We need a mounting bracket for our closed-loop liquid cooler, so that people building SP5 servers can clamp its water block on to the processor. On this socket the cooler also presses the processor on to its 6,096 contacts, so too little or uneven force means a dead memory channel. I want 800 to 1,100 N in total, with the six studs pulling alike within 10%, however the fitter's torque varies. Fitters use a T20 driver set to 1.2 to 1.5 N m. Each fixing should start with a push of 50 N at most, and none may come off the bracket under a 50 N pull, because a loose part in a server is trouble. Plan on 2,000 brackets a year.

What it has to fit: four studs at 103 x 50 mm, and two more on the short centreline, 83 mm apart. Each has 4 mm of M3.5 x 0.6 thread above a flat shoulder. The block's body is 75 x 52.5 mm with R6 corners and comes up through the bracket. Its flange is 81.6 x 66.6 x 2.5 mm with R5 corners, and with the block resting on the processor the flange's top is 9.5 mm above the stud shoulders. Four M3 pan-head screws (ISO 7045) at 45 x 61 mm hold the block to the bracket, so that both lift off together. Their heads mustn't stand proud. Keep the bracket within 130 x 105 mm, 32 mm above the shoulders once tightened, and 170 g. It shouldn't bend more than 0.2 mm under the clamp force. It lives in dry, warm server air and should be black to match the cooler.

We have the usual small hardware shop: CNC mills and lathes, sheet metal, a few presses and 3D printers. Around us are suppliers for castings, extrusions, mouldings, springs, plating, anodising and catalogue fasteners.

---

**What the socket asks for**

Six studs sharing 800 to 1,100 N means 133 to 183 N each. The driver gives far more. With a friction factor of 0.2, 1.2 N m on an M3.5 thread pulls 1.2 / (0.2 × 0.0035) = 1,700 N. Torque therefore can't set the clamp force. The other load cases are 1.5 N m through each fixing, a 50 N pull on it, and bending of the bracket between the studs and the block's flange.

**Design decisions**

1. **Springs set the force and the stud's shoulder sets their length.** Plain nuts tightened on the bracket would give about 10,000 N in all, and friction would scatter it. Instead, each stud gets a long sleeve nut with a compression spring under its head. The nut runs down until its tip lands on the shoulder. The spring then has a fixed length, and the remaining torque only locks the thread. The thread is 4 mm tall, so the nut's tip waits 4 mm above the shoulder and travels 4 mm.

2. **One closed frame, not two rails.** Two rails along the block would be lighter, but their spacing would depend on the block screws, whose 5.6 mm heads have 0.1 mm of play each way in their 5.8 mm counterbores. That would use up part of the 0.25 mm by which each nut can shift to find its stud. A closed frame has all six nut holes in one piece. Its window is 76 x 53.5 mm, 0.5 mm clear of the body on each side.

3. **The frame presses the flange directly.** A seat 82 x 67 mm and 2.5 mm deep in the underside takes the flange flush. The screws only locate and carry the block. The thickness adds up at the screws: 2.8 mm of counterbore for a 2.4 mm head, 1.7 mm of metal and 2.5 mm of seat make 7 mm.

4. **Aluminium 6061-T6 for the frame.** Its 36.7 cm³ weighs 99 g. In steel it would weigh 288 g, well over the limit for the whole bracket. This alloy also takes an even black anodised coat.

5. **Spring: 1.6 mm music wire, 9.1 mm outside, five active coils.** The rate is 81,500 × 1.6⁴ / (8 × 7.5³ × 5) = 31.7 N/mm. It is 17.8 mm long when free and 17 mm as fitted, which gives 25 N at rest. At 13 mm, tightened, it gives 4.8 × 31.7 = 152 N, so six give 912 N.
   - Four active coils with the same preload travel would give about 1,140 N, over the limit.
   - With 1.4 mm wire in the same outside diameter, the stress at 152 N would be near 1,390 MPa, too much for music wire.
   - With 1.8 mm wire the bore would be 5.5 mm, and the nut's 5.55 mm tip wouldn't pass.

6. **Pockets for the springs.** Six pockets 2.4 mm deep lower the springs into the frame. They run out to the edge. On the long sides they must, since the spring reaches 46.05 mm from the centre and the frame's edge is at 46 mm. A stainless washer, 6 x 9 x 0.8 mm, keeps the ground spring end off the anodising.

7. **A crescent ring keeps each nut captive.** An E-clip 9 mm across needs a 4 mm groove, which leaves 0.25 mm of wall over the M3.5 thread. The next size is about 11 mm across and would stick out past the frame's long side. A crescent ring 7.1 mm across sits in a 4.9 mm groove and leaves 0.7 mm. It overlaps the 5.8 mm nut hole by 0.65 mm, or 0.4 mm with the nut pushed fully to one side. Reliefs 1.2 mm deep in the underside hold the rings 0.56 mm above it at rest.

8. **The nut is free-cutting steel, 29 mm long.** Its 5.3 mm shank floats 0.25 mm each way in the hole. A 4.1 mm countersunk mouth finds the stud, and the 7 mm thread is longer than the stud's 4 mm. The T20 socket is 2.2 mm deep below a turned cup in the 8.5 mm head.

**Land under a side nut**

The nut's axis is 8.2 mm outside the flange's edge. Where pocket and seat overlap, only 2.1 mm of metal is left. If a strip as wide as the pocket carried everything at that thickness, the stress would be 152 × 8.2 / (14.2 × 2.1² / 6) = 120 MPa, about half the alloy's yield. The thicker metal on either side takes part of it.

**Making 2,000 frames and 12,000 of each small piece**

- **Frame:** milled from sawn 12 mm flat bar in two set-ups, deburred and anodised black. Underside, outline, window, seat and all ten holes come first, in one set-up, so that the holes agree with the seat. Then it is turned over for facing, pockets and counterbores. A die casting would need a die and draft, and casting alloys anodise unevenly. Inside corners are R4 and R6, so ordinary end mills can cut them.
- **Sleeve nut:** turned from bar in two grips, socket broached, tumbled and plated in black nickel. The drilled hole runs 3 mm past the thread, and a pilot hole runs 0.8 mm past the socket for the broach's chips.
- **Spring:** coiled with closed ends, ground flat, plated in black nickel and baked. Each one is then measured at 13 mm, and at 16.4 mm, where it may pull 50 N at most. Those that also pull 140 to 164 N at 13 mm are sorted into four groups 6 N wide, and the rest are rejected.
- **Bought:** shim washers, which the plater blackens, and crescent rings 5103-21. The ring's shaft and groove sizes are to be checked against the catalogue when ordering.

**Assembly, upside down**

1. Stand six nuts on their heads in a nest with the stud pattern.
2. Drop a spring, then a washer, over each shank. All six springs come from one group.
3. Lay the frame over the tips, pockets down. The chamfered holes lead them in.
4. Press the frame down with a little over 6 × 25 = 150 N until the grooves are clear.
5. Push a ring into each groove from the frame's outer edge and release.
6. Check that every nut turns and springs back, and try the bracket on a stud gauge.

**Check against the brief**

- **Total force, 800 to 1,100 N:** to be tested. Nominal sizes give 912 N, or 0.15 N a contact, but coils 0.25 mm too wide would take off about 9%, and the free length varies too. Sorted springs give 840 to 984 N, and 0.2 mm of height on all six changes that by 38 N. The lowest case, 802 N, leaves only 2 N for relaxation in warm air, so the 140 N sorting limit must rise by whatever the springs lose. The socket maker's own figure still has to be confirmed.
- **Six alike within 10%:** to be tested. Springs as coiled would miss it: coils 0.25 mm too wide pull 9% less and coils 0.25 mm too narrow 11% more, which is 20% apart. Sorted, a bracket's six differ by 6 N at most. A height error of 0.1 mm changes a spring by 3.2 N, or 2%, so 0.2 mm between two nuts brings the difference to 6 + 6.4 = 12.4 N, or 9%. Machining, bending and the studs' shoulders all share that 0.2 mm, which has to be measured on a real socket.
- **Start with 50 N at most:** to be tested. It takes 25 N at rest and 44 N pressed down one pitch, but the countersunk mouth uses up 0.3 mm of that 0.6 mm before the threads meet. A spring that is too long could pull 12 N more, or 56 N one pitch down, and still pass at 13 mm, so any that pulls over 50 N at 16.4 mm is rejected.
- **T20 at 1.5 N m:** the weakest section in torsion, the groove, sees 88 MPa in shear. The tip is more critical. About 2,100 N on its 7.6 mm² face is 280 MPa, so repeated tightening is to be tested.
- **Captive under 50 N:** to be tested. With the spring's 25 N, the ring carries 75 N.
- **Fit on studs and block:** met on the sizes given, with 0.5 mm round the body, 0.2 mm round the flange and 0.25 mm at each nut; to be tried on a real socket.
- **Screw heads:** met, 0.4 mm below the surface.
- **130 x 105 mm:** met, 118 x 92.1 mm over the side springs.
- **32 mm above the shoulders, tightened:** met, 29 mm. Loosened nuts stand at 33 mm, with the server open.
- **170 g:** met, 151 g.
- **Bending under 0.2 mm:** to be tested.
- **Black, in dry warm air:** met. The frame is anodised, the nuts and springs are plated in black nickel, and the washers are blackened. Bright nickel would cost a little less, but all six fixings would stand out against the cooler.

Two margins are thin. The tightened spring sees 945 MPa with the curvature factor, 46% of the weakest wire's strength, where 45% is usual. The strongest spring that the sorting lets through, at 164 N, sees about 1,020 MPa, or 50%. It stays 1.8 mm short of solid. The spring's bore clears the nut's tip by 0.35 mm, and a coiling tolerance of 0.25 mm leaves 0.1 mm before plating. I accept the clearance, because a larger bore would need a wider spring, which would overhang the frame further. The stress is above the usual value and stays open: before release the spring has to be preset, and its loss of force measured warm, or be redesigned with a lower stress.

design.py (build123d, millimetres) builds the pieces and their assembly, and ends with product, the parts list, where each made piece names the folder of its shop programs. Its other words: bodies: what moves as one, the first standing still; joins: how the copies of a body hold; joints: a tree, each at 0 in the pose drawn; flexible: thin and springy; stops: copies that meet at the end of a range; springs: their two ends; order: each copy with the way it comes from, and how far; show: about six seconds of the product at work; stands: false if it is held, hung or bolted down; mounted: what a wall, door or bench holds; hosted: borne by the machine named in part_of; part_of: the larger machine; carries: the load of its use; yearly: how many are made in a year; spec: the ratings, loads, sizes and flows of such a product; tools: tool points with their payload.

FILE: design.py
"""Mounting bracket that holds a liquid cooler's block on an SP5 server socket."""
from math import sqrt

from build123d import *


# SP5 heat-sink studs: two at each end, one on each long side
END_X, END_Y, SIDE_Y = 51.5, 25, 41.5
THREAD_D, PITCH = 3.5, 0.6  # M3.5 stud
TRAVEL = 4  # until the nut's tip lands on the stud's shoulder

# Frame
LENGTH, WIDTH, THICK = 118, 92, 7
END_WIDTH = 88
SHOULDER_X, SHOULDER_R = 37.5, 8  # the long sides step in through a concave arc
WINDOW_L, WINDOW_W, WINDOW_R = 76, 53.5, 6
CORNER_R = 4  # of pockets, reliefs and seat
END_POCKET_W, SIDE_POCKET_W, POCKET_DEPTH = 14.8, 14.2, 2.4
END_POCKET_BACK, SIDE_POCKET_BACK = 7, 8.5  # from a nut's axis to the pocket's inner wall
RELIEF_X, RELIEF_Y, RELIEF_DEPTH = 42.7, 16.5, 1.2  # cut back under the corners
SEAT_DEPTH = 2.5
SEAT_L, SEAT_W = 82, 67  # takes the block's flange from below
NUT_HOLE_D = 5.8  # each nut floats 0.25 to find its stud
BLOCK_X, BLOCK_Y = 45, 61  # spacing of the cooler's four screws
BLOCK_HOLE_D, CBORE_D, CBORE_DEPTH = 3.4, 5.8, 2.8  # for ISO 7045 M3
EDGE_BREAK = 0.2

# Sleeve nut
NUT_L, HEAD_D, HEAD_H, HEAD_CHAMFER = 29, 8.5, 3.6, 0.4
CUP_D, CUP_DEPTH = 6.3, 1.8
TORX_A, TORX_B, LOBE_ANGLE = 3.95, 2.85, 13  # ISO 10664 T20: over and between the lobes, half a lobe
TORX_DEPTH = 4  # from the head's top
PILOT_D, PILOT_DEPTH = 2.8, 4.8  # pilot hole with room for the broach's chips
LEAD_D = 3.5  # countersink that leads broach and bit in
SHANK_D = 5.3  # 0.6 of play in the spring
TIP_D, TIP_CHAMFER = 5.55, 0.2  # the clip's 7/32 in shaft; the tip's face is the stop
THREAD_L, BORE_DEPTH, MOUTH_D = 7, 10, 4.1  # blind thread with a mouth that finds the stud
GROOVE_D, GROOVE_W = 4.9, 0.75  # for a crescent ring 5103-21

# Spring, washer and clip
WIRE_D, COILS, SPRING_FITTED = 1.6, 5, 17  # active coils; with its ground ends it is solid at 11.2
SPRING_D = 9.1
SPRING_FREE = 17.8  # 25 N at rest; tightened 152 N at 945 MPa with Wahl's factor, 0.15 N a socket contact
END_STOCK = 0.05  # ground off each end of the coil
SHEAR_MODULUS = 81500  # music wire, EN 10270-1 DH
WASHER_D, WASHER_T = 9, 0.8
WASHER_BORE = 6
# Crescent ring 5103-21: the groove of an E-clip 9 across would leave 0.25 of wall over the thread
CLIP_D, CLIP_T, CLIP_GAP = 7.1, 0.64, 4.2

# Worked out
STEP = (WIDTH - END_WIDTH) / 2
ARC_END_X = SHOULDER_X + sqrt(SHOULDER_R**2 - (SHOULDER_R - STEP) ** 2)
END_POCKET_X, SIDE_POCKET_Y = END_X - END_POCKET_BACK, SIDE_Y - SIDE_POCKET_BACK
TAP_DRILL_D = THREAD_D - PITCH
SPRING_RATE = SHEAR_MODULUS * WIRE_D**4 / (8 * (SPRING_D - WIRE_D) ** 3 * COILS)
NUT_FORCE = round(SPRING_RATE * (SPRING_FREE - SPRING_FITTED + TRAVEL))  # N, tightened

# Heights above the nuts' tips
HEAD_Z = NUT_L - HEAD_H
SPRING_Z = HEAD_Z - SPRING_FITTED
WASHER_Z = SPRING_Z - WASHER_T
FRAME_Z = WASHER_Z + POCKET_DEPTH - THICK
CLIP_Z = FRAME_Z + RELIEF_DEPTH - CLIP_T

# The nuts in opposite pairs: x, y and the bearing from which the clip is pushed on
NUTS = [(0, -SIDE_Y, 270), (0, SIDE_Y, 90), (-END_X, -END_Y, 180), (END_X, END_Y, 0), (-END_X, END_Y, 180), (END_X, -END_Y, 0)]


def polar(radius, angle):
    return Vector(radius, 0).rotate(Axis.Z, angle)


def make_frame():
    with BuildPart() as frame:
        with BuildSketch():
            with BuildLine():
                Line((0, WIDTH / 2), (SHOULDER_X, WIDTH / 2))
                RadiusArc((SHOULDER_X, WIDTH / 2), (ARC_END_X, END_WIDTH / 2), -SHOULDER_R)
                Polyline((ARC_END_X, END_WIDTH / 2), (LENGTH / 2, END_WIDTH / 2), (LENGTH / 2, 0))
                mirror(about=Plane.YZ)
                mirror(about=Plane.XZ)
            make_face()
            RectangleRounded(WINDOW_L, WINDOW_W, WINDOW_R, mode=Mode.SUBTRACT)
        extrude(amount=THICK)

        # Spring pockets, open to the edge
        with BuildSketch(Plane.XY.offset(THICK)):
            with GridLocations(LENGTH, 2 * END_Y, 2, 2):
                RectangleRounded(LENGTH - 2 * END_POCKET_X, END_POCKET_W, CORNER_R)
            with GridLocations(0, WIDTH, 1, 2):
                RectangleRounded(SIDE_POCKET_W, WIDTH - 2 * SIDE_POCKET_Y, CORNER_R)
        extrude(amount=-POCKET_DEPTH, mode=Mode.SUBTRACT)

        # Reliefs in the underside, where the clips lie
        with BuildSketch():
            with GridLocations(LENGTH, WIDTH, 2, 2):
                RectangleRounded(LENGTH - 2 * RELIEF_X, WIDTH - 2 * RELIEF_Y, CORNER_R)
            Rectangle(SIDE_POCKET_W, WIDTH)  # runs through into the seat
        extrude(amount=RELIEF_DEPTH, mode=Mode.SUBTRACT)

        # Seat for the block's flange
        with BuildSketch():
            RectangleRounded(SEAT_L, SEAT_W, CORNER_R)
        extrude(amount=SEAT_DEPTH, mode=Mode.SUBTRACT)

        with Locations(*[(x, y, THICK - POCKET_DEPTH) for x, y, _ in NUTS]):
            CounterSinkHole(NUT_HOLE_D / 2, NUT_HOLE_D / 2 + EDGE_BREAK, counter_sink_angle=90)
        with Locations(Plane.XY.offset(THICK)):
            with GridLocations(BLOCK_X, BLOCK_Y, 2, 2):
                CounterBoreHole(BLOCK_HOLE_D / 2, CBORE_D / 2, CBORE_DEPTH)
        chamfer(frame.faces().sort_by(Axis.Z)[-1].edges(), EDGE_BREAK)
    return frame.part


def torx_outline():
    """Six lobes and six flutes, an arc each."""
    flank = (TORX_A + TORX_B) / 4
    with BuildLine() as outline:
        for a in range(0, 360, 60):
            ThreePointArc(polar(flank, a - LOBE_ANGLE), polar(TORX_A / 2, a), polar(flank, a + LOBE_ANGLE))
            ThreePointArc(polar(flank, a + LOBE_ANGLE), polar(TORX_B / 2, a + 30), polar(flank, a + 60 - LOBE_ANGLE))
    return outline.wire()


def make_sleeve_nut():
    tip, groove, shank, head = TIP_D / 2, GROOVE_D / 2, SHANK_D / 2, HEAD_D / 2
    with BuildPart() as nut:
        with BuildSketch(Plane.XZ):
            Polygon((0, 0), (tip - TIP_CHAMFER, 0), (tip, TIP_CHAMFER),
                    (tip, CLIP_Z), (groove, CLIP_Z), (groove, CLIP_Z + GROOVE_W), (shank, CLIP_Z + GROOVE_W),
                    (shank, HEAD_Z), (head, HEAD_Z), (head, NUT_L - HEAD_CHAMFER), (head - HEAD_CHAMFER, NUT_L),
                    (0, NUT_L), align=None)
        revolve(axis=Axis.Z)

        # Cup and six-lobe socket in the head
        with Locations((0, 0, NUT_L)):
            Hole(CUP_D / 2, CUP_DEPTH)
        with Locations((0, 0, NUT_L - CUP_DEPTH)):
            CounterSinkHole(PILOT_D / 2, LEAD_D / 2, PILOT_DEPTH - CUP_DEPTH, 90)
        with BuildSketch(Plane.XY.offset(NUT_L)):
            make_face(torx_outline().edges())
        extrude(amount=-TORX_DEPTH, mode=Mode.SUBTRACT)

        # Tapped hole in the tip
        with Locations(-Plane.XY):
            Hole(TAP_DRILL_D / 2, BORE_DEPTH)
            CounterSinkHole(THREAD_D / 2, MOUTH_D / 2, THREAD_L, 90)
    return nut.part


def ring(outer, bore, height, z=0):
    with BuildPart() as part:
        with BuildSketch(Plane.XY.offset(z)):
            Circle(outer / 2)
            Circle(bore / 2, mode=Mode.SUBTRACT)
        extrude(amount=height)
    return part.part


def make_spring():
    return ring(SPRING_D, SPRING_D - 2 * WIRE_D, SPRING_FITTED, END_STOCK)


def make_washer():
    return ring(WASHER_D, WASHER_BORE, WASHER_T)


def make_clip():
    with BuildPart() as clip:
        with BuildSketch():
            Circle(CLIP_D / 2)
            Circle(GROOVE_D / 2, mode=Mode.SUBTRACT)
            Rectangle(CLIP_D, CLIP_GAP, align=(Align.MIN, Align.CENTER), mode=Mode.SUBTRACT)
        extrude(amount=CLIP_T)
    return clip.part


if __name__ == "__main__":
    frame, nut, spring, washer, clip = make_frame(), make_sleeve_nut(), make_spring(), make_washer(), make_clip()
    assembly = Compound(children=[
        Location((0, 0, FRAME_Z)) * frame,  # Frame-1
        *[Location((x, y, WASHER_Z)) * washer for x, y, _ in NUTS],  # Washer
        *[Location((x, y, SPRING_Z - END_STOCK)) * spring for x, y, _ in NUTS],  # Spring
        *[Location((x, y, 0)) * nut for x, y, _ in NUTS],  # Sleeve nut
        *[Location((x, y, CLIP_Z), (0, 0, way + 180)) * clip for x, y, way in NUTS],  # C-clip
    ])

PLACES = dict(enumerate(NUTS, 1))
TIGHT = 360 * TRAVEL / PITCH  # degrees

product = {
    "name": "SP5 cooler mounting bracket",
    "yearly": 2000,
    "part_of": "liquid-cooled SP5 server socket",
    # In use the frame is screwed to the cooler's block and the nuts to the socket; loose, it stands on the nuts' tips
    "stands": False,
    "mounted": ["Frame-1"],
    "pieces": {
        "Frame": {"folder": "frame", "material": "aluminium 6061-T6", "finish": "black anodised"},
        "Sleeve nut": {"folder": "sleeve_nut", "material": "free-cutting steel 11SMnPb30", "finish": "black nickel"},
        "Spring": {"folder": "spring", "material": "spring steel", "finish": "black nickel"},
        "Washer": {"bought": "shim washer 6 x 9 x 0.8", "material": "stainless steel 304", "finish": "blackened steel"},
        "C-clip": {"bought": "crescent retaining ring 5103-21", "material": "spring steel", "finish": "blackened steel", "flexible": True},
    },
    "bodies": {"frame": ["Frame-1"], **{f"nut {n}": [f"Sleeve nut-{n}", f"C-clip-{n}"] for n in PLACES}},
    # A clip is snapped into its groove, but may slip round in it
    "joins": [[f"C-clip-{n}", f"Sleeve nut-{n}", "snap"] for n in PLACES],
    # The studs that draw the nuts down, and the shoulders that stop them, belong to the socket.
    # Off the socket a nut spins freely and can be pushed 5.8 down, until its spring is solid
    "joints": [{"name": f"tighten {n}", "type": "screw", "on": "frame", "moves": f"nut {n}", "at": [x, y, THREAD_L / 2],
                "axis": [0, 0, -1], "pitch": PITCH, "range": [0, TIGHT], "hosted": True} for n, (x, y, _) in PLACES.items()],
    "stops": [{"joint": f"tighten {n}", "at": 0, "between": [f"C-clip-{n}", "Frame-1"]} for n in PLACES],
    "springs": [{"copy": f"Spring-{n}", "from": ["frame", [x, y, SPRING_Z]], "to": [f"nut {n}", [x, y, HEAD_Z]]}
                for n, (x, y, _) in PLACES.items()],
    # Built upside down: the nuts stand on their heads in a nest, and the frame is pressed on to the springs while the clips go on
    "order": [
        {"put": [f"Sleeve nut-{n}" for n in PLACES]},
        *[{"put": [f"{piece}-{n}" for n in PLACES], "from": [0, 0, -1], "travel": NUT_L} for piece in ("Spring", "Washer")],
        {"put": ["Frame-1"], "from": [0, 0, -1], "travel": NUT_L},
        *[{"put": [f"C-clip-{n}"], "from": [round(c) for c in polar(1, way)], "travel": 15} for n, (_, _, way) in PLACES.items()],
    ],
    "show": [
        *[{"move": {f"tighten {n}": TIGHT for n in pair}, "seconds": 1.5} for pair in ((1, 2), (3, 4), (5, 6))],
        {"move": {f"tighten {n}": 0 for n in PLACES}, "seconds": 1.5},
    ],
    "carries": [{"on": [f"Washer-{n}" for n in PLACES], "newtons": len(NUTS) * NUT_FORCE}],  # the clamp load
    "spec": {
        "size": [LENGTH, WIDTH, NUT_L],
        "grams": 151,
        "mates": [[f"Sleeve nut-{n}", "M3.5x0.6"] for n in PLACES],  # the block's seat is the maker's own
        # With the server off, it is lifted by hand together with the cooler's block
        "swap": {"pull": [0, 0, 1], "grip": "Frame-1", "tools": True, "undo": [f"Sleeve nut-{n}" for n in PLACES]},
        "loads": [{"joint": "tighten 1", "newton_metres": 1.5},  # against the stud's shoulder
                  {"on": "Washer-1", "newtons": NUT_FORCE, "way": [0, 0, -1]},  # on the thin land of a side nut
                  {"on": "Sleeve nut-1", "newtons": 50, "way": [0, 0, 1]}],  # a pull against the clip
    },
}
